**Hand-over after the visit to the kitchen retailer**

They want a countertop hot water dispenser with its own water tank. Buyers are small households and offices that make one drink at a time and find a kettle slow and wasteful. They plan for 50,000 a year.

**Use**
- Choice of water temperature, from about 45 °C for baby milk to near boiling, and choice of dose.
- A 200 ml cup at 95 °C, from tap water at 15 °C and a cold machine, within 50 seconds.
- At least 3.5 litres per filling. The tap water must lose its chlorine taste, and the user changes whatever does that by hand.
- Cups and travel mugs up to 160 mm tall. Overfilled cups happen: catch at least 80 ml.
- The tank is carried to the sink full and must not drip. Nothing may run from the spout unless someone is pouring, even with the tank filled to the brim.

**Place**
- At most 170 mm wide, 360 mm high and 330 mm deep, everything fitted, cord not counted.
- Empty mass 3 kg at most. People will lift it full by whatever sticks out at the front, and it must survive that.
- It stands beside their brushed-steel kettle and should look like family.
- Splashes, steam, and water poured beside the filling opening are daily events.

**Electrical**
- 230 V, earthed European plug (CEE 7/7), 2500 W at most, because the kitchen circuits are shared.
- IEC 60335-1 and 60335-2-15. They asked twice what happens if it is switched on dry. It must stay safe even if the electronics fail.

**Money**
- Factory cost around 35 euros. They said plainly that they will not pay for metal that nobody sees.

---

**What the brief comes down to**

Heating 200 g by 80 K takes 200 × 4.19 × 80 = 67 kJ. In 50 s that is 1.3 kW before any part of the machine is warm, and the limit is 2.5 kW. I choose 2200 W, or 9.6 A at 230 V.

The worst mechanical case is a lift by the front when full. About 2.3 kg of machine and 4 kg of water weigh 62 N; I use 65 N.

Heights below are from the worktop.

**Design decisions**

1. **Heat only the water being poured.** A heated tank loses: 3.5 L × 4.19 × 80 K at the full 2500 W takes almost 8 minutes. A thick-film tube, 20 mm across and 150 long, holds π/4 × 19² × 150 = 42.5 ml. Warming that water, the steel and the aluminium jacket takes about 9 s, and the cup another 67/2.2 = 30 s.

2. **Pump the water.** A tank wholly above a 180 mm spout would just fit: 3.5 L in 170 mm of height needs 206 cm². But its head would fall from 17 mbar to nothing as it empties, and flow, temperature and dose would drift with it. A 12 V diaphragm pump primes itself and moves a fixed volume per turn, so speed sets temperature and time sets dose. At 45 °C, full power would need 2200/(4.19 × 30) = 17.5 g/s, about 1 L/min. That is near the pump's limit, so a triac can also reduce the power.

3. **Tank behind, machinery in front.** The pump lies under the tank. The upright heater and the power board share a front body 76 mm deep. The tank can then use nearly the full height and width, and it holds about 4.4 L to its rim. It is clear SAN, so the level shows. A hopper hangs in its top and carries a carbon cartridge with a finger loop.

4. **Let the tank go without a drip.** A spring-loaded stem closes six ports in the tank floor. A fixed pin lifts it 3 mm when the tank is set down. The spring gives 3.7 N shut and 5 N open. A soft lip seals the tank's neck. A chamfered plinth centres the tank, and a dovetail that narrows upward holds it upright.

5. **Stop the siphon with a valve, not with height.** The hot hose's bore crests at 309 mm, but a brim-full tank stands at 312.5, so the crest alone fails. If the spout ran full down to 201 mm, the head would be 111.5 mm, or 11 mbar. A check valve that opens at 35 mbar holds three times that and costs 7 % of the pump's 0.5 bar.

6. **Assume that it will be switched on dry.** A float with a magnet blocks heating when the tank is low or off. Three devices act without the controller: a comparator that drops a relay on the power board at 125 °C (both are placed, but still to be laid out are the tracks, the holes for the relay's pins and a transistor, since the comparator alone can't carry the relay's coil), a 170 °C thermostat and a one-shot 220 °C fuse. The last two sit on the aluminium jacket, which brings them the track's heat. Tube, jacket and the steel side skins are earthed.

7. **Keep steam out of the stream.** Water enters a small box in the head, and a baffle turns it down to the spout. Steam passes a weir and leaves by its own pipe beside the spout. A silicone grommet closes the head round both, away from the display.

8. **Make the head a handle, since it will be used as one.** 65 N acts about 50 mm in front of the panel, and the head's screws are 59 mm apart in height. With the machine held level, the lower pair therefore takes 65 × 50/59 = 55 N, or 28 N each; tilted back by 45°, it takes about 93 N, or 46 N each. These lugs stand against the head's side walls, which carry the pull directly. Behind, the tank's 46 N hangs 70 mm off the chassis: 3.2 N m. Over tie screws 13 mm apart, that is at most 123 N on each upper one, so webs lead it into the chassis' screw wells.

9. **Steel cladding only where it is seen.** A full steel shell would match the kettle but still need a moulded frame inside. The cost aim decides: two 0.5 mm brushed skins hook onto a moulded body and need no screws.

10. **Shed water before it reaches the mains.** The top cover laps the chassis' back by 12.5 mm, the vents open downward under hoods, and the power board has a side wall and a sloping roof.

**How the pieces are made**

At 50,000 a year, moulds pay for nearly every shaped piece.

- *Moulded ABS V0:* base, deck, chassis, front panel, top cover. They need even walls, draft and cored bosses; slides form cross holes.
- *Moulded ABS:* head, bezel (then chromed), tray, lid, tank guide, light mask.
- *Moulded for water:* SAN tank; PP hopper, cartridge, float, socket and separator; acetal valve; PPS-GF40 heater mounts. O-ring seats carry no parting line. Closed units have ultrasonic shear joints.
- *Compression-moulded silicone:* neck seal, pump cradle, spout grommet, float stopper.
- *Sheet:* skins stamped and bent with an inside radius of one thickness; grille drawn, then pierced and polished.
- *Other:* moulded acrylic lens, die-cut film and valve washer, coiled spring, sawn heat-sink extrusion, two circuit boards.

**Bought**

Heater with jacket and sensors, cut-outs, pump, check valve, reed switch, carbon, O-rings, magnet, triac, relay, comparator, touch springs, hoses, clamps, cord set, bushing, feet and earth hardware. All 41 housing screws are one size, 2.9 × 9.5.

**Order of assembly**

1. Fit cut-outs, mounts, cold hose and check valve to the heater.
2. Screw tank guide, heater and power board to the chassis; glue in the reed switch.
3. Hang pump and socket under the deck, fit the cord, tie the deck to the chassis.
4. Crimp the riser hose, connect earths and wires.
5. Build head, separator and display onto the front panel on the bench.
6. Plug in the display's ribbon, bring the front in 12 mm high and lower its hose onto the heater. Crimp from the open top, test for leaks, then screw on panel and base.
7. Slide in the skins, earth them, fit the top cover, and test earth and insulation.
8. Build valve and float into the tank; add tank, hopper, cartridge, lid, tray and grille. Finish with a hot pour.

**Check against the brief**

- Width 170: met, 150. Height 360: met, 322.
- Depth 330: met, 292 from tray to cord bushing.
- 3.5 L per filling: about 4 L stands at 303 mm, but the float can block heating with up to about 0.5 L left. That leaves no margin, so the reed switch may have to sit lower; what can be poured is to be tested.
- Cup in 50 s: about 40 s by sum; to be tested.
- 45 °C to near boiling, choice of dose: to be tested.
- 2500 W, 230 V, CEE 7/7 plug: met, 2310 W at 230 V with a heater 5 % over its rating.
- 160 mm mug: met, 181 from grille to spout.
- 80 ml caught: met, about 110.
- 3 kg: estimated 2.3; to be weighed.
- Lift when full: to be tested. The head may rise about 0.5 mm.
- No drip, no siphon: to be tested.
- Chlorine taste: to be tested.
- Cartridge changed by hand: estimated pull 20 to 40 N; to be tested.
- Splashes and IEC 60335: to be tested.
- Dry start: missed, not safe yet. The thermostat lags, and by estimate the heating film could pass 400 °C first. Before release, the film needs a melting link in series with its track, proven in dry starts with the triac shorted and the comparator off. Still to be worked out are the link's place on the track and an alloy that holds at the film's 150 °C in a pour but melts in time. The model doesn't have the link.
- Sensor plugs: met, they cannot be swapped. On plugs of their own, inlet and outlet could change places and put the comparator on the cold end, so both share one four-way plug. The float's switch has two ways and the pump three. A plug wired in the wrong order would do the same harm, so the final hot pour is compulsory.
- Brushed-steel family look: met by the skins.
- 35 euros: not costed; mouldings, bought parts and assembly must be priced before release. Served by steel cladding only where seen, one housing screw size and two identical heater mounts.

**Trade-offs I accept**

- The empty tank with hopper, cartridge and lid weighs about 7 N, against 5 N of spring and about 1 N of seal drag. A bare tank seats only once some water is in.
- The front panel thins to 1.9 mm under the skins, and further round their grooves.

design.py (build123d, millimetres) builds the pieces and their assembly, and ends with product, the parts list, where each made piece names the folder of its shop programs. Its other words: bodies: what moves as one, the first standing still; joins: how the copies of a body hold; joints: a tree, each at 0 in the pose drawn; after: joints that move first; holds_by: the pair that keeps a setting, or hand, or load; lifts_off: kept on by its weight, or free to be pulled out; stops: copies that meet at the end of a range; followers: pushed along until they touch; springs: their two ends; cables: drawn only; order: each copy with the way it comes from, and how far; show: about six seconds of the product at work; comes_out: pulls right out; along: threaded on before the wire is fixed; bends: pressed aside as the other moves; in_place: wound, tied or threaded where it sits; carries: the load of its use; yearly: how many are made in a year; spec: the ratings, loads, sizes and flows of such a product. Part 1 of 3:

FILE: design.py
"""Countertop instant hot water dispenser: 4 L filter tank, pump, 2200 W flow heater, touch display."""
from functools import cache
from math import radians, tan

from build123d import *


# Body; y = 0 at the tips of its two cheeks
WIDTH, DEPTH, HEIGHT = 150, 206, 322
CHEEK_R, BACK_R, TIP_R = 24, 20, 4
BAY_DEEP, BAY_R, BAY_FLAT = 20, 51, 12  # the hollow for the cup
SEAM_Y, SEAM = 76, 1.5  # between top cover and lid
WALL, THIN, DRAFT = 2.5, 2, 0.6
CAP_H, EDGE_R = 5.5, 1  # top cover and lid
RIM_Z, CEILING_Z = HEIGHT - CAP_H, HEIGHT - WALL
TAB_W, TAB_OUT = 24, 3
SKIN_T, SKIN_ARC, SKIN_LAND, SKIN_LIP, SKIN_LIP_BEND = 0.5, 67, 2, 3.5, 100
STRIP_X, GROOVE_W, GROOVE_Y = 57, 2.2, 5  # the black strip ends where the skin's edge goes in

# Structure
UNDER_Z, BASE_INSET = 3, 0.2  # the base covers the skins' cut edges
BASE_Z = UNDER_Z + WALL
SKIN_H, SKIN_PLAY, CATCH_PLAY = RIM_Z - BASE_Z - 0.4, 0.3, 0.25
WALL_Y, SPLIT_Y = 69.5, 22  # inner face of the chassis; where it meets the panel
BACK_Y = WALL_Y + WALL
HOOK_X, HOOK_LEG = 64.3, 3.7  # the skin's rear edge hooks round a rib
EARTH_Z, EARTH_Y, EARTH_W = 306, 57, 4.8  # 4.8 x 0.5 quick-connect tab
PILOT, CLEAR, BOSS, WELL, HOLE_DEEP = 2.3, 3.3, 6.6, 8, 9  # for 2.9 tapping screws
WELL_X, VENT_W, VENT_H, VENT_OUT, VENTS = 59, 54, 8, 4.5, [(-22, z) for z in (255, 272)]
WELLS = [(s * WELL_X, z) for s in (-1, 1) for z in (46, 200, 290)]
PANEL_FEET = [(s * 61, 12) for s in (-1, 1)]
CHASSIS_FEET = [(s * 61, 65.5) for s in (-1, 1)]
DECK_SCREWS = [(s * 58, y) for s in (-1, 1) for y in (96, 176)]
FEET = [(s * x, y) for s in (-1, 1) for x, y in ((56, 27), (44, 190))]
FOOT_D, FOOT_H = 12, 3.5
LOOP_W, LOOP_T, LOOP_END, CATCH_Z, CATCH_W, CATCH_H, BARB = 16, 1.8, 297, 301, 8, 5, 1.4
APRON_X, APRON_Z, COVER_SCREWS = 64, 304, [(s * 30, 309) for s in (-1, 1)]  # the top cover laps the chassis' back
TIE_X, TIE_Z, TIE_WEB, WEB_Y, RIB = 50, (11, 24), 4.5, 48, 1.8  # the screws that tie the deck to the chassis
TIES = [(s * TIE_X, z) for s in (-1, 1) for z in TIE_Z]
GUIDE_Z, GUIDE_Y, GUIDE_W, GUIDE_TAPER, GUIDE_FLANK, GUIDE_PLAY, GUIDE_SCREWS = (150, 215), 84.8, 28, 3, 30, 0.45, (165, 200)
LEDGE_Z, PLINTH_Z, PLINTH_LEAD, SKIRT_INSET, DECK_BOSS_Z = 30, 40, 3, 5.4, 28
CORD_X, CORD_Z = -35, 17
SHIELD_X, SHIELD_Y, SHIELD_Z, ROOF_FALL = 10.5, 42, (60, 188), 5
SHEAR, SHEAR_L = 0.15, 1  # ultrasonic shear joints: what melts away a side, and over what length

# Tank, valve, float and filter
TANK_INSET, TANK_CORNER, TANK_UNDER = 0.3, 10, 43
TANK_FLOOR, TANK_TOP = TANK_UNDER + WALL, RIM_Z - THIN
GRIP_Z, GRIP_W, GRIP_X = 150, 56, 64  # a hollow for the fingers in each side
WET_X, VALVE_X, VALVE_Y = 38, -20, 116
TUBE_D, CORD_RING, GLAND_D, GLAND_H, CUP_D = 20, 2, 23.2, 2.7, 27.4  # seats for O-rings 20 x 2
LEAD_IN, LEAD_ANGLE = 1.2, 20  # into an O-ring's seat, as ISO 3601-2
LIP_BORE, LIP_T, LIP_L, SEAL_D, SEAL_T, SEAL_SEAT = 17.6, 0.7, 5, 28, 1.5, 1.25  # the socket's lip seal
NECK_BORE, PORT_D, PORT_R, SEAT_R, SEAT_H = 16.4, 3.2, 5, 7.3, 0.6
STEM_D, STEM_GROOVE, WASHER_D, WASHER_BORE, WASHER_T, STROKE, OVERTRAVEL = 4.5, 3, 18, 2.8, 1.5, 3, 1.5
SQUEEZE = WASHER_T / 9  # how far the spring presses the seat's crest into silicone of 20 Shore A
PIN_Z, RETAINER_T = 33.5, 2
WASHER_Z = TANK_FLOOR + SEAT_H - SQUEEZE + STROKE
SPRING_D, SPRING_WIRE, SPRING_FREE = 6.5, 0.5, 19.3  # 3.7 N shut, 5 N open
SPRING_L = TANK_UNDER - PIN_Z - RETAINER_T
SOCKET_D, SOCKET_BORE, SOCKET_TOP, SOCKET_UNDER, SOCKET_EAR = 30.6, 24, PLINTH_Z - THIN, 16, 21
SEAL_Z, REGISTER_D = SOCKET_TOP + THIN, SOCKET_D + 0.2  # the socket's rim rises into a register in the deck
CAGE_AT, CAGE_BORE, CAGE_WALL, CAGE_PLUG = (42, 100), 23.5, 1.5, 5
FLOAT_D, FLOAT_H, FLOAT_WALL, FLOAT_RISE, MAGNET_D, MAGNET_H = 22, 22, 1.2, 16, 15, 3
CAGE_TOP = TANK_FLOOR + FLOAT_H + FLOAT_WALL + FLOAT_RISE + CAGE_PLUG
REED_Z, REED_Y, REED = 64, 77, (7, 6, 24)
FILTER_RING, FILTER_GLAND, FILTER_PLAY, FILTER_BEAD, BEAD_H = 53, 57.35, 0.4, 56.8, 1.5  # seat for an O-ring 53 x 2
BEAD_Z, GLAND_DEEP, GRIP_LOOP = -BEAD_H - GLAND_H, 2 * BEAD_H + GLAND_H + 0.5, (36, 24)
HOPPER_INSET, HOPPER_Z, HOPPER_DRAFT, HOPPER_WALL = 3.3, 230, 1.5, 1.8
FILTER_Y, FILTER_D, FILTER_H, FILTER_TAPER, FILTER_WALL, FILTER_BRIM, FILTER_SEAT = 146, 54, 75, 2, 1.5, 62, 15

# Pump, heater and separator
SPIGOT_D, SPIGOT_BORE, SPIGOT_L, HOSE_BORE, HOSE_D, HOSE_R = 7, 4.5, 12, 6, 9, 18  # hose 6 x 9
BARB_D, BARB_L = 7.8, 3.5
CUFF_D, CLAMP_BORE, CLAMP_AT = 9.7, 9.1, 3.5  # the hose stretched on a spigot; a clamp as crimped, behind the barb
PUMP_Z, PUMP_D, PUMP_HEAD, MOTOR_D, MOTOR_L = (BASE_Z + SOCKET_TOP) / 2, 27, (-7, 20), 24.4, 31  # 370 motor; along y from the inlet
CRADLE_D, CRADLE_L, CRADLE_Y = 33, 12, VALVE_Y + 24
CHECK_Z, CHECK_D, CHECK_L = 70, 16, 18  # the check valve's body, between pump and heater
HEATER_Y, HEATER_Z, HEATER_L, HEATER_END, FILM_D = 48, 125, 150, 8, 20.8
MOUNT_H, MOUNT_EAR = 12, 20
MOUNT_Z = (HEATER_Z + HEATER_END, HEATER_Z + HEATER_L - HEATER_END)
MOUNT_SCREWS = [(WET_X + s * MOUNT_EAR, z) for s in (-1, 1) for z in (MOUNT_Z[0] - MOUNT_H / 2, MOUNT_Z[1] + MOUNT_H / 2)]
LONG_BOSSES = [(x, HEATER_Y + WALL / 2, z) for x, z in MOUNT_SCREWS]
JACKET_T, JACKET_Z, SEAT_X, SEAT_TAP, FUSE_Z, STAT_Z, STAT_EAR = 1.5, (17, 133), 12.3, 3.5, 78, 102, 0.7
STUD_Y, STUD_Z, STUD_TAP, HEATER_TABS, SENSORS = -20, 1, 3.7, (21, 31), (11.5, 138.5)  # the sensors stand 4 clear of the jacket
BOND_X, BOND_Z, BOND_TAP = 17.5, 50, 5.5  # the jacket's earth boss
APEX_Z, DOWN_Y = 312, 56  # the hose rises above the full tank
BOX_W, BOX_Y, BOX_Z, BOX_WALL, BOX_R = 30, (-19.5, 14), (232, 258), 1.6, 4
INLET_Z, INLET_END, BOX_EAR, BAFFLE_Y = 251, 38, 22, 5
SPOUT_Y, SPOUT_Z, SPOUT_D, SPOUT_BORE, NOZZLE_Z, STEAM_Y, STEAM_BORE = -12, 201, 9, 6.5, 204, -4.5, 4
WEIR_Z, GROMMET_Z, GROMMET_HOLE = BOX_Z[1] - 4, 213.8, (13.5, 23)
STEAM_MID = (WEIR_Z + NOZZLE_Z) / 2

# Head: x across, y up the face, z out of it, from the middle of the lens
HEAD_AT, TILT = (0, -28.4, 267.6), 18
HEAD = Pos(*HEAD_AT) * Rot(90 - TILT, 0, 0)
FACE_W, FACE_H, FACE_R, BEZEL_H, BEZEL_WALL, LENS_SEAT = 122, 98, 19, 12, 1.9, 2.5
NECK_W, NECK_H, NECK_R, NECK_DRAFT = 96, 92, 10, 1
GROMMET_Y = 0.45 - NECK_H / 2  # the head's drafted underside at the spout
DIGITS = [(x, y) for y in (14, -4) for x in (-12, -2.5, 7)]
SEGMENTS = [(0, 6.2, 0), (3.1, 3.1, 90), (3.1, -3.1, 90), (0, -6.2, 0), (-3.1, -3.1, 90), (-3.1, 3.1, 90), (0, 0, 0)]
LAMPS = [(15.5, y) for y in (19, 10, 1, -8)]
KEYS = [(x, y) for x in (-35, 35) for y in (20, 0, -20)]
LEDGE_W, LEDGE_T, FILM_T, FILM_LAP, KEY_D, KEY_WINDOW, KEY_GAP, PCB_T, PCB_R = 5.5, 1.8, 0.3, 2.5, 10, 8, 4.3, 1.6, 3
DISPLAY_W, MASK_T = -LENS_SEAT - KEY_GAP, KEY_GAP - 0.05
FLANGE_W = DISPLAY_W - PCB_T
DISPLAY_SIZE, MASK_SIZE, MASK_AT, PEG_D, RIBBON_AT = (114, 70), (46, 40), (0, 5), 2.5, (0, 30)
LENS_INSET, FILM_WINDOW = BEZEL_WALL + 0.05, [side - 2 * FILM_LAP for side in MASK_SIZE]
PEGS = [(s * 20, MASK_AT[1]) for s in (-1, 1)]
DISPLAY_SCREWS = [(x, y) for x in (-52.5, 52.5) for y in (-22, 22)]
BEZEL_BARBS, CATCH_DEEP = (-11, 11), FLANGE_W - THIN - CATCH_PLAY
LUG_W, LUG_REACH, WINDOW_Z, WINDOW_W = 18, 6, (243, 282), 16
TOP_LUG, SIDE_LUGS = (0, BAY_DEEP, 289), [(s * 39, 6.5, 230) for s in (-1, 1)]  # where the head is screwed to the panel
GUSSET_X, GUSSET_T, GUSSET_L, SOUND_Y, SOUND_Z = 7.5, 1.8, 16, (27, 30, 33), (-22, -14)

# Power board: x across, y up, z out of its parts' side
POWER_SIZE, POWER_AT, POWER_Y = (76, 112), (-30, 122), 61
POWER = Pos(POWER_AT[0], POWER_Y, POWER_AT[1]) * Rot(90, 0, 0)
PLUGS = {"mains": (-24, -49.5), "heater": (-9, -49.5), "display": (-25, 50), "inlet": (0, 50), "outlet": (5, 50), "level": (18, 50), "pump": (26.5, 39)}
BLADE_PITCH, XH_PITCH = 8, 2.5  # 6.3 x 0.8 quick-connect tabs for mains and heater; XH wire-to-board headers
PUMP_WAYS = 3  # its leads take the outer ways; inlet and outlet share a four-way plug and the level switch has two ways, so no plugs can be swapped
RELAY_AT, RELAY, COMPARATOR_AT, COMPARATOR = (-20, -15), (12.7, 29, 15.7), (-20, 20), (6, 4.9, 1.7)  # they cut the heat without the controller
SINK_AT, SINK_W, SINK_L, SINK_H, SINK_T, SINK_HOLE, FIN_T, FINS = (20, -26), 32, 80, 28, 3, 3.4, 1.6, (9, 15.2)  # 6 K/W for the triac's 9 W
SINK_END, SINK_FOOT = 16, -25.5  # its upper end and its second screw, from the triac's screw
POWER_HOLES, POWER_REST = [(-33.5, 51.5), (33.5, 51.5), (-33.5, -51.5), (33.5, 6)], (33.5, -51.5)
TRIAC_HOLE, TRIAC_TAB, TRIAC_LEGS = 1.7, 1.5, [(x, 21) for x in (-5.45, 0, 5.45)]  # TOP3: gate, A2, A1, from the screw

# Tray and grille
TRAY_W, TRAY_D, TRAY_H, TRAY_WAIST, TRAY_BOWL, TRAY_RIM = 121, 100, 20, 15, 14, 1.3
TRAY_Y = BAY_DEEP - TRAY_D / 2
TONGUE_W, TONGUE_Y, PLAY, RIB_T, RIB_X, STUB_AT = 40, 36, 0.25, 1.5, 25, (22, 39.5)
GRILLE_T, GRILLE_H, GRILLE_R, GRILLE_INSET = 0.6, 3.5, 1.3, 1.5
SLOT_W, SLOT_X, SLOT_BAR, SLOT_GAP = 5, 12, 5.5, 6.5
SLOT_RINGS = ((35, 14), (22.5, 17))  # radius, and the x at which its rear slot ends
EYE_R, EYE_BAR, EYE_X, OBLONG, OBLONG_Y = 10.5, 3.8, (4.5, 14), (19.5, 34), 18

# Half-inch disc cut-out with 6.3 x 0.8 tabs
STAT_CAP = 17  # cap's brim
STAT_CAP_H = 4.5  # top of the cap's collar
STAT_BODY = 15  # body diameter
STAT_BODY_H = 11  # top of the body
STAT_TOP = 20  # top of the tabs
STAT_TAB = 6.3  # tab width
STAT_TAB_T = 0.8  # tab thickness
STAT_PITCH = 24  # between the screws
STAT_HOLE = 3.4  # screw hole
STAT_LONG = 32  # length over the bracket

# Crimp ring terminal M3
RING_HOLE = 3.2  # hole in the ring
RING_B = 5.7  # ring's outer diameter
RING_T = 0.75  # ring thickness
RING_F = 5  # from the stud's axis to the barrel
RING_BARREL = 3.3  # barrel's outer diameter; its bore is BARREL - 2 T
RING_BARRELL = 4.8  # barrel length

# Spring lock washer M3
LOCK_OD = 6.2  # outer diameter, greatest
LOCK_S = 0.8  # thickness, pressed flat
LOCK_B = 1.3  # width of the section

# Strain relief bushing
BUSH_HOLE = 12.7  # panel hole, diameter
BUSH_FLATS = 11.4  # panel hole, across its two flats
BUSH_PANEL = 2.4  # thickest panel; the thinnest is 0.8
BUSH_HEAD = 15.7  # head, largest width
BUSH_HEAD_T = 6.6  # head stands out from the panel
BUSH_LENGTH = 16.5  # length in all
BUSH_CORD_W = 7.2  # cord width
BUSH_CORD_H = 7.2  # cord height; equal to the width if round

# Plug CEE 7/7
PLUG_D = 39.5  # largest diameter
PLUG_NOSE = 36.8  # diameter of the part that enters the socket
PLUG_DEEP = 17.5  # how far it enters the socket's recess
PLUG_PIN = 4.8  # pin diameter
PLUG_PIN_L = 19  # pin length
PLUG_APART = 19  # pins, centre to centre
PLUG_EARTH_Y = 10  # hole for a French socket's earth pin, from the middle
PLUG_SLOT = 9  # width of the two channels for the socket's earth clips
PLUG_FLOOR = 15.2  # floor of those channels, from the middle; CEE 7/17 has them deep enough to take a French earth pin too
PLUG_STRIPS = 2  # earth contact strips
PLUG_BODY = 38  # length of the body behind its face
PLUG_GRIP = [22, 15]  # width and thickness at the cord's end
PLUG_SLEEVE = 24  # length of the bend relief
PLUG_RINGS = 5  # ribs of the bend relief
PLUG_SCREW = 0  # recess of the screw in the face, 0 if moulded
PLUG_CORD = 7.2  # cord diameter (rewireable: the hole for it)
PLUG_SHOWN = 60  # length of cord drawn; make it longer to lay the cord

SIDES = (-1, 1)
UP = (Align.CENTER, Align.CENTER, Align.MIN)


# Outlines and moulded features
@cache
def front_plan(inset=0, back=SEAM_Y):
    """The body from above: two round cheeks with the bay between them."""
    with BuildSketch() as plan:
        with Locations((0, inset)):
            Rectangle(WIDTH - 2 * inset, back - inset, align=(Align.CENTER, Align.MIN))
        fillet(plan.vertices().group_by(Axis.Y)[0], CHEEK_R - inset)
        with Locations((0, BAY_DEEP - BAY_R)):
            SlotCenterToCenter(2 * BAY_FLAT, 2 * (BAY_R + inset), mode=Mode.SUBTRACT)
        fillet(plan.vertices().group_by(Axis.Y)[0], TIP_R - inset)
    return plan.sketch


@cache
def rear_plan(inset=0, corner=TANK_CORNER):
    """The tank from above."""
    with BuildSketch() as plan:
        with Locations((0, (SEAM_Y + SEAM + DEPTH) / 2)):
            Rectangle(WIDTH - 2 * inset, DEPTH - SEAM_Y - SEAM - 2 * inset)
        fillet(plan.vertices().group_by(Axis.Y)[-1], BACK_R - inset)
        fillet(plan.vertices().group_by(Axis.Y)[0], max(corner - inset, 1.5))
    return plan.sketch


def pad(x0, x1, y0, y1, r=0):
    with BuildSketch() as plan:
        with Locations(((x0 + x1) / 2, (y0 + y1) / 2)):
            Rectangle(abs(x1 - x0), abs(y1 - y0))
        if r:
            fillet(plan.vertices(), r)
    return plan.sketch


def centred(w, h, r=0, inset=0):
    return pad(inset - w / 2, w / 2 - inset, inset - h / 2, h / 2 - inset, r and r - inset)


def face(inset=0):
    return centred(FACE_W, FACE_H, FACE_R, inset)


def oval(inset=0):
    with BuildSketch() as plan:
        SlotOverall(TRAY_W - 2 * inset, TRAY_D - 2 * inset)
    return plan.sketch


def drafted(outline, start, end, angle=DRAFT):
    """The outline at z = start, drawn to z = end and narrowing by its draft."""
    with BuildPart() as prism:
        with BuildSketch(Plane.XY.offset(start)):
            add(outline)
        extrude(amount=end - start, dir=(0, 0, 1), taper=angle)
    return prism.part


def drafted_y(outline, start, end, angle=DRAFT):
    """The same along y, for an outline in x and z."""
    return Rot(90, 0, 0) * drafted(outline, -start, -end, angle)


def peg(d, start, end, angle=DRAFT):
    """A round boss, or the pin that forms a hole: d across at start, narrowing toward end."""
    way = Vector(end) - Vector(start)
    plane, less = Plane(start, z_dir=way), way.length * tan(radians(angle))
    return Solid.make_cone(d / 2, d / 2 - less, way.length, plane) if angle else Solid.make_cylinder(d / 2, way.length, plane)


def turned(*points):
    """A profile of (radius, z) turned about z."""
    with BuildPart() as body:
        with BuildSketch(Plane.XZ):
            Polygon(*points, align=None)
        revolve()
    return body.part


def cut(*tools):
    add(tools, mode=Mode.SUBTRACT)


def spigot(root, tip):
    """For hose of 6 bore: a shank for the clamp, and a barb."""
    length = (Vector(tip) - Vector(root)).length
    shank = length - BARB_L
    return Plane(root, z_dir=Vector(tip) - Vector(root)).location * turned(
        (0, 0), (SPIGOT_D / 2, 0), (SPIGOT_D / 2, shank - 0.2), (BARB_D / 2, shank), (HOSE_BORE / 2 + 0.1, length), (0, length))


def gland(d, deep):
    """An O-ring's seat under z = 0, with its lead-in."""
    return turned((0, 0), (d / 2 + LEAD_IN * tan(radians(LEAD_ANGLE)), 0), (d / 2, -LEAD_IN), (d / 2, -deep), (0, -deep))


def weld_lip(r, t):
    """Profile of a lid's lip in a bore of radius r: its tip locates, its root is the shear joint."""
    return [(r - t, 0), (r - t, -2), (r - 0.05, -2), (r - 0.05, -SHEAR_L - 0.2), (r + SHEAR, -SHEAR_L), (r + SHEAR, 0)]


def screw_boss(root, tip, deep=HOLE_DEEP):
    """A boss from root to tip, with its pilot hole."""
    way = (Vector(root) - Vector(tip)).normalized()
    add(peg(BOSS + 0.4, root, tip))
    cut(peg(PILOT, tip, Vector(tip) + way * deep, 0.5))


def screw_well(mouth, end):
    """A tube through which a screw reaches a boss at its end."""
    way = (Vector(end) - Vector(mouth)).normalized()
    add(peg(WELL + 3.4, mouth, end))
    cut(peg(WELL, mouth, Vector(end) - way * WALL), peg(CLEAR, end, Vector(end) - way * WALL, 0))


def foot_block(x, y, wall_y):
    """Takes a screw from under the base."""
    add(drafted_y(pad(x - 3.2, x + 3.2, BASE_Z, BASE_Z + HOLE_DEEP), wall_y, y + (3.2 if y > wall_y else -3.2)))
    cut(peg(PILOT, (x, y, BASE_Z), (x, y, BASE_Z + HOLE_DEEP), 0))


def barb(x, y, way):
    """A catch for the top cover's loop, on a wall at y."""
    with BuildPart() as catch:
        with BuildSketch(Plane.YZ.offset(x)):
            Polygon((y, CATCH_Z), (y + way * BARB, CATCH_Z), (y + way * BARB, CATCH_Z + 1), (y, CATCH_Z + CATCH_H - 0.5), align=None)
        extrude(amount=CATCH_W / 2 - PLAY, both=True)
    return catch.part


# Housing
def make_base():
    with BuildPart() as base:
        with BuildSketch(Plane.XY.offset(UNDER_Z)):
            add(front_plan(BASE_INSET, DEPTH / 2))
            add(rear_plan(BASE_INSET))
        extrude(amount=WALL)
        chamfer(base.edges().group_by(Axis.Z)[0], 1.5)
        add(drafted(rear_plan(3.3), BASE_Z, BASE_Z + 3, 0) - drafted(rear_plan(4.8), BASE_Z, BASE_Z + 3, 0))  # locates the deck
        for x, y in DECK_SCREWS:
            screw_well((x, y, UNDER_Z), (x, y, DECK_BOSS_Z))
        with BuildSketch(Plane.XY.offset(UNDER_Z)):
            with Locations(*PANEL_FEET, *CHASSIS_FEET):
                Circle(CLEAR / 2)
            with Locations((0, 42)), GridLocations(8, 0, 7, 1):
                SlotOverall(18, 3, rotation=90)  # air comes in, leaks drain out
        extrude(amount=WALL, mode=Mode.SUBTRACT)
        with Locations(*[(x, y, FOOT_H) for x, y in FEET]):
            Cylinder(FOOT_D / 2 + 0.5, 1, align=(Align.CENTER, Align.CENTER, Align.MAX), mode=Mode.SUBTRACT)
    return base.part


def deck_body(inset=0):
    """A low wall on which the tank's skirt stands, and a chamfered plinth that centres it."""
    with BuildPart() as body:
        add(drafted(rear_plan(0.8 + inset), BASE_Z, LEDGE_Z - inset))
        add(drafted(rear_plan(SKIRT_INSET + 0.4 + inset), LEDGE_Z - inset, PLINTH_Z - inset))
        chamfer(body.edges().group_by(Axis.Z)[-1], PLINTH_LEAD - 0.6 * inset)
    return body.part


def bush_hole():
    with BuildSketch() as hole:
        Circle(BUSH_HOLE / 2)
        Rectangle(2 * BUSH_HOLE, BUSH_FLATS, mode=Mode.INTERSECT)
    return hole.sketch

def make_deck():
    front, ring = SEAM_Y + SEAM + 2, CRADLE_D / 2 - 0.1
    with BuildPart() as deck:
        add(deck_body())
        cut(deck_body(THIN))
        for x, y in DECK_SCREWS:
            screw_boss((x, y, SOCKET_TOP), (x, y, DECK_BOSS_Z), SOCKET_TOP - DECK_BOSS_Z)
        for s in SIDES:  # webs behind the ties
            add(drafted(pad(s * TIE_X - 1, s * TIE_X + 1, front, front + 26), SOCKET_TOP, BASE_Z + 3.5, 0.5) & deck_body(THIN / 2))
        for x, z in TIES:
            screw_boss((x, front, z), (x, BACK_Y, z), 7.6)
        with BuildSketch(mode=Mode.PRIVATE) as pocket:  # takes the pump's cradle
            add(pad(WET_X - ring - RIB, WET_X + ring + RIB, CRADLE_Y - RIB - 0.1, CRADLE_Y + CRADLE_L + RIB + 0.1))
            add(pad(WET_X - ring, WET_X + ring, CRADLE_Y - 0.1, CRADLE_Y + CRADLE_L + 0.1), mode=Mode.SUBTRACT)
            add(pad(WET_X - MOTOR_D / 2 - 1, WET_X + MOTOR_D / 2 + 1, 0, DEPTH), mode=Mode.SUBTRACT)
        add(drafted(pocket.sketch, SOCKET_TOP, PUMP_Z - 5, 0.5))
        add(peg(REGISTER_D + 2 * THIN, (VALVE_X, VALVE_Y, PLINTH_Z), (VALVE_X, VALVE_Y, SEAL_Z + THIN)))
        cut(peg(REGISTER_D, (VALVE_X, VALVE_Y, SOCKET_TOP), (VALVE_X, VALVE_Y, SEAL_Z)))  # centres the socket under the neck's hole
        with Locations((VALVE_X, VALVE_Y, SEAL_Z + THIN)):
            CounterSinkHole(TUBE_D / 2 + 0.35, TUBE_D / 2 + 1.55, THIN, 90)
        with Locations((VALVE_X, VALVE_Y, PLINTH_Z)), GridLocations(0, 2 * SOCKET_EAR, 1, 2):
            Hole(CLEAR / 2, THIN)
        for x in (WET_X, CORD_X):  # for hose and cord
            cut(drafted(pad(x - 7, x + 7, SEAM_Y, SEAM_Y + 7), BASE_Z, LEDGE_Z - THIN - 0.5, 3))
        cut(Pos(CORD_X, 0, CORD_Z) * drafted_y(bush_hole(), DEPTH, DEPTH - 4, 0))
    return deck.part


def storey(y):
    """The room between base and top cover, drafted both ways from y."""
    outline = pad(-WIDTH, WIDTH, BASE_Z, RIM_Z)
    return drafted_y(outline, y, -1, 0.5) + drafted_y(outline, y, DEPTH, 0.5)


def chassis_body(inset=0):
    return drafted_y(pad(inset + 0.8 - WIDTH / 2, WIDTH / 2 - 0.8 - inset, -HEIGHT / 4, HEIGHT * 1.25), SPLIT_Y, BACK_Y - inset)


def reed_pocket(wall=0):
    w, h = REED[0] / 2 + 1 + wall, REED[2] / 2 + 2 + wall
    return drafted_y(pad(CAGE_AT[0] - w, CAGE_AT[0] + w, REED_Z - h, REED_Z + h), WALL_Y, REED_Y + wall, 2)


def boss_cores(more=0):
    """The long bosses are hollow behind their screws."""
    return [peg(4 + more, (x, BACK_Y, z), (x, y + HOLE_DEEP + 1.5 - more, z)) for x, y, z in LONG_BOSSES]


def vent_hoods(wall=0):
    """Warm air leaves downward, under hoods that shed spills. Without a wall: the room inside them."""
    w = VENT_W / 2 + wall
    return [drafted_y(pad(x - w, x + w, z + wall / 4, z + VENT_H + wall), WALL_Y, BACK_Y + VENT_OUT - RIB + wall, 2) for x, z in VENTS]


def splash_shield():
    """A wall between the power board and the wet side, and a roof that drains away from it."""
    (low, top), x, left = SHIELD_Z, SHIELD_X - RIB / 2, WALL - WIDTH / 2
    with BuildSketch() as shield:
        Polygon((x, low), (x + RIB, low), (x + RIB, top), (left, top - ROOF_FALL), (left, top - ROOF_FALL - RIB), (x, top - RIB), align=None)
    return drafted_y(shield.sketch, WALL_Y, SHIELD_Y, 0.5)


def make_chassis():
    with BuildPart() as chassis:
        add(chassis_body())
        cut(chassis_body(WALL))
        rib, top = HOOK_X + SKIN_T + SKIN_PLAY, WELLS[0][1]
        for s in SIDES:
            add(drafted_y(pad(s * rib, s * (rib + THIN), BASE_Z - 1, RIM_Z + 1), BACK_Y, SEAM_Y - SKIN_T - SKIN_PLAY))
            cut(drafted_y(pad(s * (rib - THIN), s * rib, EARTH_Z - EARTH_W / 2 - SKIN_PLAY, HEIGHT), BACK_Y, WALL_Y, 0))
            webs = [Pos(s * TIE_X, 0) * pad(-TIE_WEB - t, TIE_WEB + t, BASE_Z - 1, top + t) for t in (RIB / 2, -RIB / 2)]
            add(drafted_y(webs[0] - webs[1], WALL_Y, WEB_Y, 0.5))  # lead the ties' pull into the lowest well
        add(vent_hoods(RIB))
        cut(*vent_hoods())
        add(drafted_y(pad(3 - HOOK_X, HOOK_X - 3, LEDGE_Z - 1.8, LEDGE_Z), BACK_Y, SEAM_Y + SEAM))  # covers the gap to the deck
        add(splash_shield())
        add(peg(4, (WET_X / 2, WALL_Y, APEX_Z - HOSE_D / 2 - 2.1), (WET_X / 2, HEATER_Y - 3, APEX_Z - HOSE_D / 2 - 2.1)))  # the hot hose hangs over it
        add(peg(4, *[(POWER * Pos(*POWER_REST, z)).position for z in (POWER_Y - WALL_Y, 0)]))  # props the power board
        add(reed_pocket(THIN))
        cut(reed_pocket())
        for x, z in WELLS:
            screw_well((x, BACK_Y, z), (x, SPLIT_Y, z))
        for x, y, z in LONG_BOSSES + [(POWER_AT[0] + x, POWER_Y, POWER_AT[1] + y) for x, y in POWER_HOLES]:
            screw_boss((x, WALL_Y, z), (x, y, z))
        cut(*boss_cores())
        for x, y in CHASSIS_FEET:
            foot_block(x, y, WALL_Y)
        for x, z in COVER_SCREWS:
            add(peg(BOSS, (x, WALL_Y, z), (x, BACK_Y - HOLE_DEEP - 1.5, z)))
            cut(peg(PILOT, (x, BACK_Y, z), (x, BACK_Y - HOLE_DEEP, z), 0.5))
        holes = [(12, WET_X, PUMP_Z), (16, CORD_X, CORD_Z)] + [(CLEAR, *at) for at in TIES] + [(CLEAR, 0, z) for z in GUIDE_SCREWS]
        cut(*[peg(d, (x, BACK_Y, z), (x, WALL_Y, z), 0) for d, x, z in holes])
        add(storey(BACK_Y), mode=Mode.INTERSECT)
    return chassis.part


def guide_width(y, z):
    """Half the width of the tank's dovetail. It narrows upward, so the tank is free after a short lift."""
    return GUIDE_W / 2 + (GUIDE_Z[1] - z) * tan(radians(GUIDE_TAPER)) + (y - GUIDE_Y) * tan(radians(GUIDE_FLANK))


def guide_body(inset=0):
    (low, top), land = GUIDE_Z, GUIDE_Y - 1.3
    with BuildSketch() as outline:
        Polygon(*[(s * guide_width(land, z), z) for s, z in ((1, low), (1, top), (-1, top), (-1, low))], align=None)
        fillet(outline.vertices(), 10)
        offset(amount=-1.15 * inset)
    return drafted_y(outline.sketch, land, BACK_Y + inset, GUIDE_FLANK) + drafted_y(outline.sketch, land, GUIDE_Y, 0)


def make_tank_guide():
    with BuildPart() as guide:
        add(guide_body())
        cut(guide_body(THIN))
        for z in GUIDE_SCREWS:
            add(peg(BOSS, (0, BACK_Y + THIN, z), (0, BACK_Y + HOLE_DEEP + 1.5, z)))
            cut(peg(PILOT, (0, BACK_Y, z), (0, BACK_Y + HOLE_DEEP, z), 0.5))
    return guide.part


def panel_plan():
    """The panel's outside: it steps back under the skins, behind a groove for their edges."""
    with BuildSketch() as plan:
        add(front_plan())
        add(pad(-STRIP_X, STRIP_X, 0, SEAM_Y), mode=Mode.INTERSECT)
        add(front_plan(SKIN_T + 0.1))
        for s in SIDES:
            Polygon((s * (STRIP_X - 0.2), 0), (s * (STRIP_X + GROOVE_W + 0.1), 0), (s * (STRIP_X + GROOVE_W), GROOVE_Y), (s * STRIP_X, GROOVE_Y), align=None, mode=Mode.SUBTRACT)
        for s in SIDES:
            add(pad(s * STRIP_X, s * WIDTH, SPLIT_Y, SEAM_Y), mode=Mode.SUBTRACT)
    return plan.sketch


def tongue_slot(wall=0, start=BAY_DEEP - 2):  # a blind pocket for the tray's tongue
    more = PLAY + 0.2 + wall
    return drafted_y(pad(-TONGUE_W / 2 - more, TONGUE_W / 2 + more, TRAY_WAIST - WALL - more, TRAY_WAIST + more), start, TONGUE_Y + 0.5 + wall)


def make_front_panel():
    inner = BAY_DEEP + WALL
    with BuildPart() as panel:
        with BuildSketch(Plane.XY.offset(BASE_Z)):
            add(panel_plan())
            with BuildSketch(mode=Mode.PRIVATE) as room:
                add(front_plan(WALL, DEPTH))
                for s in SIDES:
                    Polygon((s * (STRIP_X - 2), 0), (s * (STRIP_X + 8), 0), (s * (STRIP_X + 7), GROOVE_Y + 1.6), (s * (STRIP_X - 1.5), GROOVE_Y + 1.6), align=None, mode=Mode.SUBTRACT)
            add(room.sketch, mode=Mode.SUBTRACT)
        extrude(amount=RIM_Z - BASE_Z)
        for x, z in WELLS:
            screw_boss((x, GROOVE_Y + 0.5, z), (x, SPLIT_Y, z), SPLIT_Y - GROOVE_Y - 1.6)
        for x, y in PANEL_FEET:
            foot_block(x, y, GROOVE_Y + 0.8)
        for x, y, z in [TOP_LUG] + [(s * BOX_EAR, BOX_Y[1], INLET_Z) for s in SIDES]:
            add(peg(BOSS, (x, BAY_DEEP + 0.5, z), (x, y + HOLE_DEEP, z)))
            if x:
                add(peg(BOSS, (x, BAY_DEEP + 0.5, z), (x, y, z)))
            cut(peg(PILOT, (x, y, z), (x, y + HOLE_DEEP, z), 0))
        for x, y, z in SIDE_LUGS:
            add(peg(BOSS, (x, y + HOLE_DEEP, z), (x, y, z)))
            cut(peg(PILOT, (x, y, z), (x, BAY_DEEP, z), 0))
        cut(drafted_y(pad(-WINDOW_W / 2, WINDOW_W / 2, *WINDOW_Z, 4), BAY_DEEP, inner, 0))  # for hose and ribbon
        add(tongue_slot(1.8, BAY_DEEP + 0.5))
        cut(tongue_slot())
        add(barb(0, inner, 1))
        add(storey(SPLIT_Y), mode=Mode.INTERSECT)
    return panel.part


def skin_line():
    """Corners of the right skin's outer face, from its front lip to its rear hook."""
    corner = Vector(WIDTH / 2, CHEEK_R - CHEEK_R * tan(radians(SKIN_ARC / 2)))
    way = Vector(0, -1).rotate(Axis.Z, -SKIN_ARC)
    edge = corner + way * (CHEEK_R - corner.Y + SKIN_LAND)
    lip = edge + way.rotate(Axis.Z, -SKIN_LIP_BEND) * SKIN_LIP
    return [lip, edge, corner, Vector(WIDTH / 2, SEAM_Y), Vector(HOOK_X, SEAM_Y), Vector(HOOK_X, SEAM_Y - HOOK_LEG)]


@cache
def make_right_skin():
    with BuildPart() as skin:
        with BuildSketch(Plane.XY.offset(BASE_Z)):
            with BuildLine():
                FilletPolyline(*skin_line(), radius=[2 * SKIN_T, CHEEK_R, 2 * SKIN_T, 2 * SKIN_T])
                offset(amount=SKIN_T, side=Side.LEFT)
            make_face()
        extrude(amount=SKIN_H)
        with BuildSketch(Plane.YZ.offset(HOOK_X)):  # earth tab
            add(pad(EARTH_Y, SEAM_Y - HOOK_LEG, EARTH_Z - EARTH_W / 2, EARTH_Z + EARTH_W / 2))
        extrude(amount=SKIN_T)
    return skin.part


def make_left_skin():
    return mirror(make_right_skin(), Plane.YZ)


def make_top_cover():
    front = BAY_DEEP + WALL + 0.2
    with BuildPart() as cover:
        with BuildSketch(Plane.XY.offset(RIM_Z)):
            add(front_plan())
        extrude(amount=CAP_H)
        draft(cover.faces() - cover.faces().filter_by(Plane.XY), Plane.XY.offset(RIM_Z), 1)
        fillet(cover.edges().group_by(Axis.Z)[-1], EDGE_R)
        cut(drafted(front_plan(WALL + 0.2, SEAM_Y - THIN), RIM_Z, CEILING_Z, 0))
        add(drafted(pad(-LOOP_W / 2, LOOP_W / 2, front - 0.15, front + LOOP_T), CEILING_Z, LOOP_END, 0.5))  # snap loop
        cut(drafted_y(pad(-CATCH_W / 2, CATCH_W / 2, CATCH_Z - CATCH_PLAY, CATCH_Z + CATCH_H), front - 3, front + 3, 0))
        # an apron sheds spills; with its screws out, the cover slides back off its catch
        cut(drafted(pad(2 - APRON_X, APRON_X - 2, BACK_Y + 1, SEAM_Y + 1), RIM_Z, CEILING_Z, 0))
        add(drafted(pad(-APRON_X, APRON_X, BACK_Y, BACK_Y + WALL), CEILING_Z, APRON_Z, 0.5))
        cut(*[peg(CLEAR, (x, BACK_Y, z), (x, SEAM_Y, z), 0) for x, z in COVER_SCREWS])
    return cover.part


# Tank
def tab_plan(inset=0):
    return pad(inset - TAB_W / 2, TAB_W / 2 - inset, DEPTH - 9 + inset, DEPTH + TAB_OUT - inset, 4.5 - inset)


def make_lid():
    with BuildPart() as lid:
        add(drafted(rear_plan(TANK_INSET, 0), RIM_Z, HEIGHT, 1))
        fillet(lid.edges().group_by(Axis.Z)[-1], EDGE_R)
        add(drafted(tab_plan(), RIM_Z, HEIGHT - 0.4, 1))
        cut(drafted(rear_plan(WALL, 0), RIM_Z, CEILING_Z, 0), drafted(tab_plan(THIN), RIM_Z, CEILING_Z, 0))
        add(drafted(rear_plan(5.6), CEILING_Z, RIM_Z - 6) - drafted(rear_plan(7.1), RIM_Z - 6, CEILING_Z))  # lip
    return lid.part


def tank_body(inset=0):
    return drafted(rear_plan(TANK_INSET + inset), TANK_TOP, TANK_UNDER + inset if inset else LEDGE_Z)


def tank_hollows(wall=0):
    """The groove for the guide and the two finger grips, all open downward."""
    top, more = GUIDE_Z[1] + 3 + wall, GUIDE_PLAY + 1.15 * wall
    with BuildPart() as groove:
        for z in (LEDGE_Z, top):
            floor = GUIDE_Y + GUIDE_PLAY + wall + (GUIDE_Z[1] - z) * tan(radians(DRAFT))
            with BuildSketch(Plane.XY.offset(z)):
                Polygon(*[(s * (guide_width(y, z) + more), y) for s, y in ((1, SEAM_Y), (1, floor), (-1, floor), (-1, SEAM_Y))], align=None)
        loft(ruled=True)
    middle, half = (SEAM_Y + SEAM + DEPTH) / 2, GRIP_W / 2 + wall
    grips = [pad(s * (GRIP_X - wall), s * WIDTH, middle - half, middle + half, 5 + wall) for s in SIDES]
    return [groove.part] + [drafted(grip, GRIP_Z + wall, LEDGE_Z, -DRAFT) for grip in grips]


def tank_vent():
    """A notch in the rim lets air in under the hopper."""
    return drafted(pad(-TAB_W / 2, TAB_W / 2, DEPTH - 5, DEPTH + 1), TANK_TOP, TANK_TOP - 2, 20)


def make_tank():
    valve, (cx, cy) = (VALVE_X, VALVE_Y), CAGE_AT
    with BuildPart() as tank:
        add(tank_body())
        cut(tank_body(WALL) - tank_hollows(WALL), *tank_hollows())
        cut(drafted(rear_plan(SKIRT_INSET), LEDGE_Z, TANK_UNDER), drafted(rear_plan(SKIRT_INSET - 1), LEDGE_Z, LEDGE_Z + 3, 25))  # the skirt, with its lead-in
        add(peg(TUBE_D + 0.15, (*valve, TANK_UNDER), (*valve, LEDGE_Z), 0.5))
        chamfer(tank.edges().group_by(Axis.Z)[0].filter_by(lambda e: e.is_closed), 1)
        cut(peg(NECK_BORE + 0.2, (*valve, LEDGE_Z), (*valve, TANK_UNDER), 0.5))
        with Locations((*valve, TANK_FLOOR)):
            add(turned((SEAT_R - 0.5, 0), (SEAT_R - 0.1, SEAT_H), (SEAT_R + 0.1, SEAT_H), (SEAT_R + 0.5, 0)))
        with BuildSketch(Plane.XY.offset(TANK_UNDER)):
            with Locations(valve):
                Circle(STEM_D / 2 + 0.2)
                with PolarLocations(PORT_R, 6):
                    Circle(PORT_D / 2)
        extrude(amount=WALL, mode=Mode.SUBTRACT)
        cage = peg(CAGE_BORE + 2 * CAGE_WALL + 0.7, (cx, cy, TANK_FLOOR), (cx, cy, CAGE_TOP), 0.5) - peg(CAGE_BORE, (cx, cy, CAGE_TOP), (cx, cy, TANK_FLOOR), 0.5)
        add(cage - drafted(pad(cx - 20, cx + 20, cy - 3, cy + 3), CAGE_TOP, TANK_FLOOR, 1))  # slit, to let the water in
        cut(tank_vent())
    return tank.part


def make_cage_cap():
    """A soft stopper, which is pulled out by its stalk to clean the float."""
    r = CAGE_BORE / 2 + 0.2
    with BuildPart() as cap:
        add(turned((0, 0), (r - 2.5, 0), (r - 2.5, -CAGE_PLUG), (r - 0.6, -CAGE_PLUG), (r, 1 - CAGE_PLUG), (r, 0), (r + CAGE_WALL, 0), (r + CAGE_WALL, THIN), (0, THIN)))
        add(drafted(centred(14, 3, 1), THIN, 16))
        cut(*[peg(4, (0, s * 6, 0), (0, s * 6, THIN), 0) for s in SIDES])  # air gets out
    return cap.part


def make_float():
    with BuildPart() as cup:
        add(peg(FLOAT_D, (0, 0, FLOAT_H), (0, 0, 0)))
        cut(peg(FLOAT_D - 2 * FLOAT_WALL, (0, 0, FLOAT_H), (0, 0, FLOAT_WALL)))
        with BuildSketch(Plane.XY.offset(FLOAT_WALL)):
            Circle(MAGNET_D / 2 + 1.2)
            Circle(MAGNET_D / 2 + 0.1, mode=Mode.SUBTRACT)
        extrude(amount=MAGNET_H - 0.5)
    return cup.part


def make_float_lid():
    with BuildPart() as lid:
        add(turned((0, 0), *weld_lip(FLOAT_D / 2 - FLOAT_WALL, 1), (FLOAT_D / 2, 0), (FLOAT_D / 2, FLOAT_WALL), (0, FLOAT_WALL)))
        add(peg(2.4, (0, 0, 0), (0, 0, FLOAT_WALL + MAGNET_H + 0.05 - FLOAT_H)))  # keeps the magnet down
    return lid.part


def make_valve_stem():
    """The washer sits in a groove under the head, whose lower flank lifts it off the seat."""
    low, top, r = WASHER_Z - PIN_Z, WASHER_Z + WASHER_T - PIN_Z, STEM_D / 2
    return turned((0, 0), (r - 0.3, 0), (r - 0.1, 0.5), (r + 0.05, low), (STEM_GROOVE / 2, low), (STEM_GROOVE / 2, top),
                  (WASHER_D / 2, top), (WASHER_D / 2, top + THIN), (0, top + THIN))


def make_valve_washer():
    with BuildPart() as washer:
        Cylinder(WASHER_D / 2, WASHER_T, align=UP)
        Hole(WASHER_BORE / 2)
    return washer.part


def make_valve_retainer():
    with BuildPart() as retainer:
        with BuildSketch():
            Circle(SPRING_D / 2 + 0.6)
            with PolarLocations(NECK_BORE / 4 - 0.2, 3):
                SlotOverall(NECK_BORE / 2, 2)  # arms guide it in the neck
        extrude(amount=RETAINER_T)
        with BuildSketch(Plane.XY.offset(RETAINER_T)):
            with PolarLocations(NECK_BORE / 2 - 2.1, 3):
                SlotOverall(3.4, 1.6)  # posts stop it before the spring is solid
        extrude(amount=SPRING_L - OVERTRAVEL, taper=DRAFT)
        r = STEM_D / 2 - 0.1
        cut(turned((0, 0), (r - SHEAR, 0), (r - SHEAR, SHEAR_L), (r + 0.05, SHEAR_L + 0.2), (r + 0.05, RETAINER_T), (0, RETAINER_T)))  # shear joint
    return retainer.part


def sleeve(d, bore, length):
    with BuildPart() as tube:
        Cylinder(d / 2, length, align=UP)
        Hole(bore / 2)
    return tube.part


def make_valve_spring():
    return sleeve(SPRING_D, SPRING_D - 2 * SPRING_WIRE, SPRING_L)


def hopper_body(inset=0):
    return drafted(rear_plan(HOPPER_INSET + inset), RIM_Z, HOPPER_Z + inset, HOPPER_DRAFT)

def make_hopper():
    floor, end = (0, FILTER_Y, HOPPER_Z + HOPPER_WALL), (0, FILTER_Y, HOPPER_Z - FILTER_SEAT)
    with BuildPart() as hopper:
        add(hopper_body())
        add(drafted(rear_plan(TANK_INSET, 0), TANK_TOP, RIM_Z, 0))
        cut(hopper_body(HOPPER_WALL))
        add(peg(FILTER_D + FILTER_PLAY + 2 * HOPPER_WALL, floor, end, FILTER_TAPER))
        add(peg(FILTER_GLAND + 2 * HOPPER_WALL, floor, (0, FILTER_Y, HOPPER_Z - GLAND_DEEP)))
        cut(peg(FILTER_D + FILTER_PLAY, floor, end, FILTER_TAPER), Pos(floor) * gland(FILTER_GLAND, GLAND_DEEP))
    return hopper.part


def filter_slots(inner, outer):
    with BuildSketch() as slots:
        with PolarLocations((inner + outer) / 2, 10, 18):
            SlotOverall(outer - inner, 1.5)
    return slots.sketch


def make_filter_cup():
    """Its bead and the cap's skirt form the O-ring's groove."""
    with BuildPart() as cup:
        add(peg(FILTER_D - 0.3, (0, 0, BEAD_Z), (0, 0, -FILTER_H), FILTER_TAPER))
        add(peg(FILTER_D, (0, 0, BEAD_Z), (0, 0, 0), 0.5))
        add(peg(FILTER_BEAD, (0, 0, BEAD_Z), (0, 0, BEAD_Z - BEAD_H), 2))
        cut(peg(FILTER_D - 2 * FILTER_WALL, (0, 0, 0), (0, 0, FILTER_WALL - FILTER_H), FILTER_TAPER))
        cut(drafted(filter_slots(8, 20), -FILTER_H, FILTER_WALL - FILTER_H, 0))
    return cup.part


def finger_plan():
    w, h = GRIP_LOOP
    return pad(4 - w / 2, w / 2 - 4, FILTER_WALL + 3, h - 4, 6)


def make_filter_cap():
    r, brim = FILTER_D / 2, FILTER_BRIM / 2
    skirt = [(r + 0.05, 0), (r + 0.05, -BEAD_H), (FILTER_BEAD / 2, -BEAD_H), (FILTER_BEAD / 2, 0)]
    with BuildPart() as cap:
        add(turned((0, 0), *weld_lip(r - FILTER_WALL, 1.2), *skirt, (brim, 0), (brim, FILTER_WALL), (0, FILTER_WALL)))
        cut(drafted(filter_slots(11, 22), 0, FILTER_WALL, 0))
        add(drafted(centred(GRIP_LOOP[0], 2.4, 0.8), FILTER_WALL, GRIP_LOOP[1]))  # a loop for a finger
        cut(drafted_y(finger_plan(), -THIN, THIN, 0))
    return cap.part


# Water path
def make_socket():
    top, ear, end = SOCKET_TOP, SOCKET_TOP - WALL, (0, -SOCKET_D / 2 - SPIGOT_L, PUMP_Z)
    with BuildPart() as socket:
        add([peg(SOCKET_D, (0, 0, top), (0, 0, z), 0.5) for z in (SOCKET_UNDER, SEAL_Z)])
        add(drafted(centred(2 * SOCKET_EAR + 10, 10, 4), top, ear, 2))
        for s in SIDES:
            add(peg(BOSS, (s * SOCKET_EAR, 0, ear), (s * SOCKET_EAR, 0, top - HOLE_DEEP)))
            cut(peg(PILOT, (s * SOCKET_EAR, 0, top), (s * SOCKET_EAR, 0, top - HOLE_DEEP), 0.5))
        add(spigot((0, -SOCKET_BORE / 2, PUMP_Z), end))
        cut(peg(SEAL_D, (0, 0, SEAL_Z), (0, 0, SEAL_Z - SEAL_SEAT)), peg(SOCKET_BORE, (0, 0, SEAL_Z), (0, 0, SOCKET_UNDER + WALL)))
        cut(peg(SPIGOT_BORE, end, (0, -8, PUMP_Z), 0.5))
        add(peg(3.6, (0, 0, SOCKET_UNDER + WALL), (0, 0, PIN_Z)))  # lifts the valve
    return socket.part


def make_socket_seal():
    """The socket centres its flange and the deck squeezes it; its long, thin lip follows the tank's neck, with about 1 N of drag."""
    tip, root, top = LIP_BORE / 2, SOCKET_BORE / 2 - 0.1, (SEAL_T - SEAL_SEAT) / 2
    return turned((root - 0.2, top), (SEAL_D / 2, top), (SEAL_D / 2, top - SEAL_T), (root, top - SEAL_T), (tip + LIP_T, -LIP_L), (tip, -LIP_L))


def make_cradle():
    """A soft ring on the pump's motor, squeezed between deck and base."""
    return sleeve(CRADLE_D, MOTOR_D - 0.6, CRADLE_L)


def make_heater_mount():
    ear, floor = MOUNT_EAR + 5, -HEATER_END - 1
    with BuildPart() as mount:
        add(peg(CUP_D, (0, 0, 0), (0, 0, -MOUNT_H)))
        add(drafted(centred(2 * ear, WALL + 0.1), 0, -MOUNT_H, 0.5))
        add(spigot((0, 0, -MOUNT_H), (0, 0, -MOUNT_H - SPIGOT_L)))
        cut(gland(GLAND_D, LEAD_IN + GLAND_H), peg(TUBE_D + 0.5, (0, 0, 0), (0, 0, floor)))
        cut(peg(SPIGOT_BORE + 0.2, (0, 0, floor), (0, 0, -MOUNT_H - SPIGOT_L)))
        cut(*[peg(CLEAR, (s * MOUNT_EAR, -2, -MOUNT_H / 2), (s * MOUNT_EAR, 2, -MOUNT_H / 2), 0) for s in SIDES])
    return mount.part


def box_plan(inset=0):
    return pad(inset - BOX_W / 2, BOX_W / 2 - inset, BOX_Y[0] + inset, BOX_Y[1] - inset, BOX_R - inset)


def nozzle(less=0):
    """Holds the spout and the steam pipe."""
    with BuildSketch() as outline:
        with Locations((0, (SPOUT_Y + STEAM_Y) / 2)):
            SlotCenterToCenter(STEAM_Y - SPOUT_Y, SPOUT_D + 0.4 - 2 * less, rotation=90)
    return drafted(outline.sketch, BOX_Z[0], NOZZLE_Z, 0.5)


def make_separator():
    (under, top), back = BOX_Z, BOX_Y[1]
    with BuildPart() as box:
        add(drafted(box_plan(), top, under, 0.5))
        add(drafted(pad(-BOX_EAR - 5, BOX_EAR + 5, back - WALL, back), top, 2 * INLET_Z - top, 0.5))
        add(spigot((0, back - 1, INLET_Z), (0, INLET_END, INLET_Z)))
        add(nozzle())
        add(peg(SPOUT_D - 0.4, (0, SPOUT_Y, NOZZLE_Z), (0, SPOUT_Y, SPOUT_Z)))
        cut(drafted(box_plan(BOX_WALL), top, under + BOX_WALL, 0.5))
        add(peg(STEAM_BORE + 3.2, (0, STEAM_Y, under + BOX_WALL), (0, STEAM_Y, WEIR_Z)))  # the weir that only steam passes
        cut(peg(SPOUT_BORE + 0.3, (0, SPOUT_Y, under + BOX_WALL), (0, SPOUT_Y, SPOUT_Z), 0.5))
        cut(*[peg(STEAM_BORE + 0.3, (0, STEAM_Y, z), (0, STEAM_Y, STEAM_MID), 0.5) for z in (WEIR_Z, NOZZLE_Z)])
        cut(peg(SPIGOT_BORE, (0, INLET_END, INLET_Z), (0, back - 3, INLET_Z), 0.5))
        cut(*[peg(CLEAR, (s * BOX_EAR, back, INLET_Z), (s * BOX_EAR, back - 3, INLET_Z), 0) for s in SIDES])
    return box.part


def make_separator_cover():
    with BuildPart() as cover:
        add(drafted(box_plan(), 0, BOX_WALL, 0))
        add(drafted(box_plan(BOX_WALL + 0.05), 0, -2, 0))
        add(drafted(box_plan(BOX_WALL - SHEAR), 0, -SHEAR_L, 0))  # shear joint
        cut(drafted(box_plan(BOX_WALL + 1.2), 0, -2, 0))
        add(drafted(pad(-9, 9, BAFFLE_Y - 0.7, BAFFLE_Y + 0.7), 0, -18, 0.5))  # turns the water down
    return cover.part


def hose(*points):
    with BuildPart() as tube:
        with BuildLine() as run:
            FilletPolyline(*points, radius=HOSE_R) if len(points) > 2 else Line(*points)
        with BuildSketch(Plane(points[0], z_dir=Vector(points[1]) - Vector(points[0]))):
            Circle(HOSE_D / 2)
            Circle(HOSE_BORE / 2, mode=Mode.SUBTRACT)
        sweep(path=run.wire())
        for end, toward in (points[:2], points[::-1][:2]):
            cuff = Plane(end, z_dir=Vector(toward) - Vector(end)).location
            add(cuff * sleeve(CUFF_D, HOSE_D - 1, SPIGOT_L - 1))
            cut(cuff * peg(SPIGOT_D - 0.1, (0, 0, 0), (0, 0, SPIGOT_L - 2), 0))
    return tube.part


FEED = [(WET_X - PUMP_D / 2 - 1, VALVE_Y, PUMP_Z), (VALVE_X + SOCKET_D / 2 + 1, VALVE_Y, PUMP_Z)]
RISER = [(WET_X, VALVE_Y + PUMP_HEAD[0] - 1, PUMP_Z), (WET_X, HEATER_Y, PUMP_Z), (WET_X, HEATER_Y, CHECK_Z - 1)]
COLD = [(WET_X, HEATER_Y, CHECK_Z + CHECK_L + 1), (WET_X, HEATER_Y, MOUNT_Z[0] - MOUNT_H - 1)]
HOT = [(WET_X, HEATER_Y, MOUNT_Z[1] + MOUNT_H + 1), (WET_X, HEATER_Y, APEX_Z), (0, DOWN_Y, APEX_Z), (0, DOWN_Y, INLET_Z), (0, INLET_END - SPIGOT_L + 1, INLET_Z)]


# Head
def barb_windows():
    """The mould reaches the bezel's barbs through its ledge; the lens film hides the openings."""
    side = FACE_W / 2 - BEZEL_WALL
    return [drafted(pad(s * (side - 2.5), s * (side + 0.08), y - 3.5, y + 3.5), -LENS_SEAT, CATCH_DEEP) for s in SIDES for y in BEZEL_BARBS]


def make_bezel():
    ledge, catch, side = -LENS_SEAT - LEDGE_T, CATCH_DEEP, FACE_W / 2 - BEZEL_WALL
    with BuildPart() as bezel:
        add(drafted(face(), -BEZEL_H, 0))
        fillet(bezel.edges().group_by(Axis.Z)[-1], EDGE_R)
        cut(drafted(face(BEZEL_WALL - 0.1), 0, -LENS_SEAT, 0), drafted(face(LEDGE_W), -LENS_SEAT, ledge, 0), drafted(face(BEZEL_WALL), -BEZEL_H, ledge))
        for s in SIDES:  # stops and barbs for the head's flange
            for x in (-30, 30):
                add(drafted(pad(x - 0.6, x + 0.6, s * (FACE_H / 2 - 1), s * (FACE_H / 2 - 4)), ledge, FLANGE_W))
            for y in BEZEL_BARBS:
                with BuildSketch(Plane.XZ.offset(-y)):
                    Polygon((s * (side + 0.5), catch), (s * (side - 0.7), catch), (s * (side - 0.7), catch - 0.3), (s * side, -BEZEL_H), (s * (side + 0.5), -BEZEL_H), align=None)
                extrude(amount=3, both=True)
        cut(*barb_windows())
    return bezel.part


def make_lens():
    return drafted(face(LENS_INSET), FILM_T - LENS_SEAT, 0, 0)


def make_lens_film():
    """Adhesive on both sides: it bonds the lens to the bezel and lets only the light of digits and keys through."""
    with BuildPart() as film:
        with BuildSketch(Plane.XY.offset(-LENS_SEAT)):
            add(face(LENS_INSET))
            with Locations(MASK_AT):
                RectangleRounded(*FILM_WINDOW, FILM_LAP, mode=Mode.SUBTRACT)
            with Locations(*KEYS):
                Circle(KEY_WINDOW / 2, mode=Mode.SUBTRACT)
        extrude(amount=FILM_T)
    return film.part


def neck(inset=0):
    """Runs square to the display, back to the bay."""
    return drafted(centred(NECK_W, NECK_H, NECK_R, inset), FLANGE_W, -80, NECK_DRAFT) - HEAD.inverse() * drafted(front_plan(), 150, HEIGHT, 0)


def lug_middle(x, y, z):
    return (HEAD.inverse() * Pos(x, y - WALL / 2, z)).position
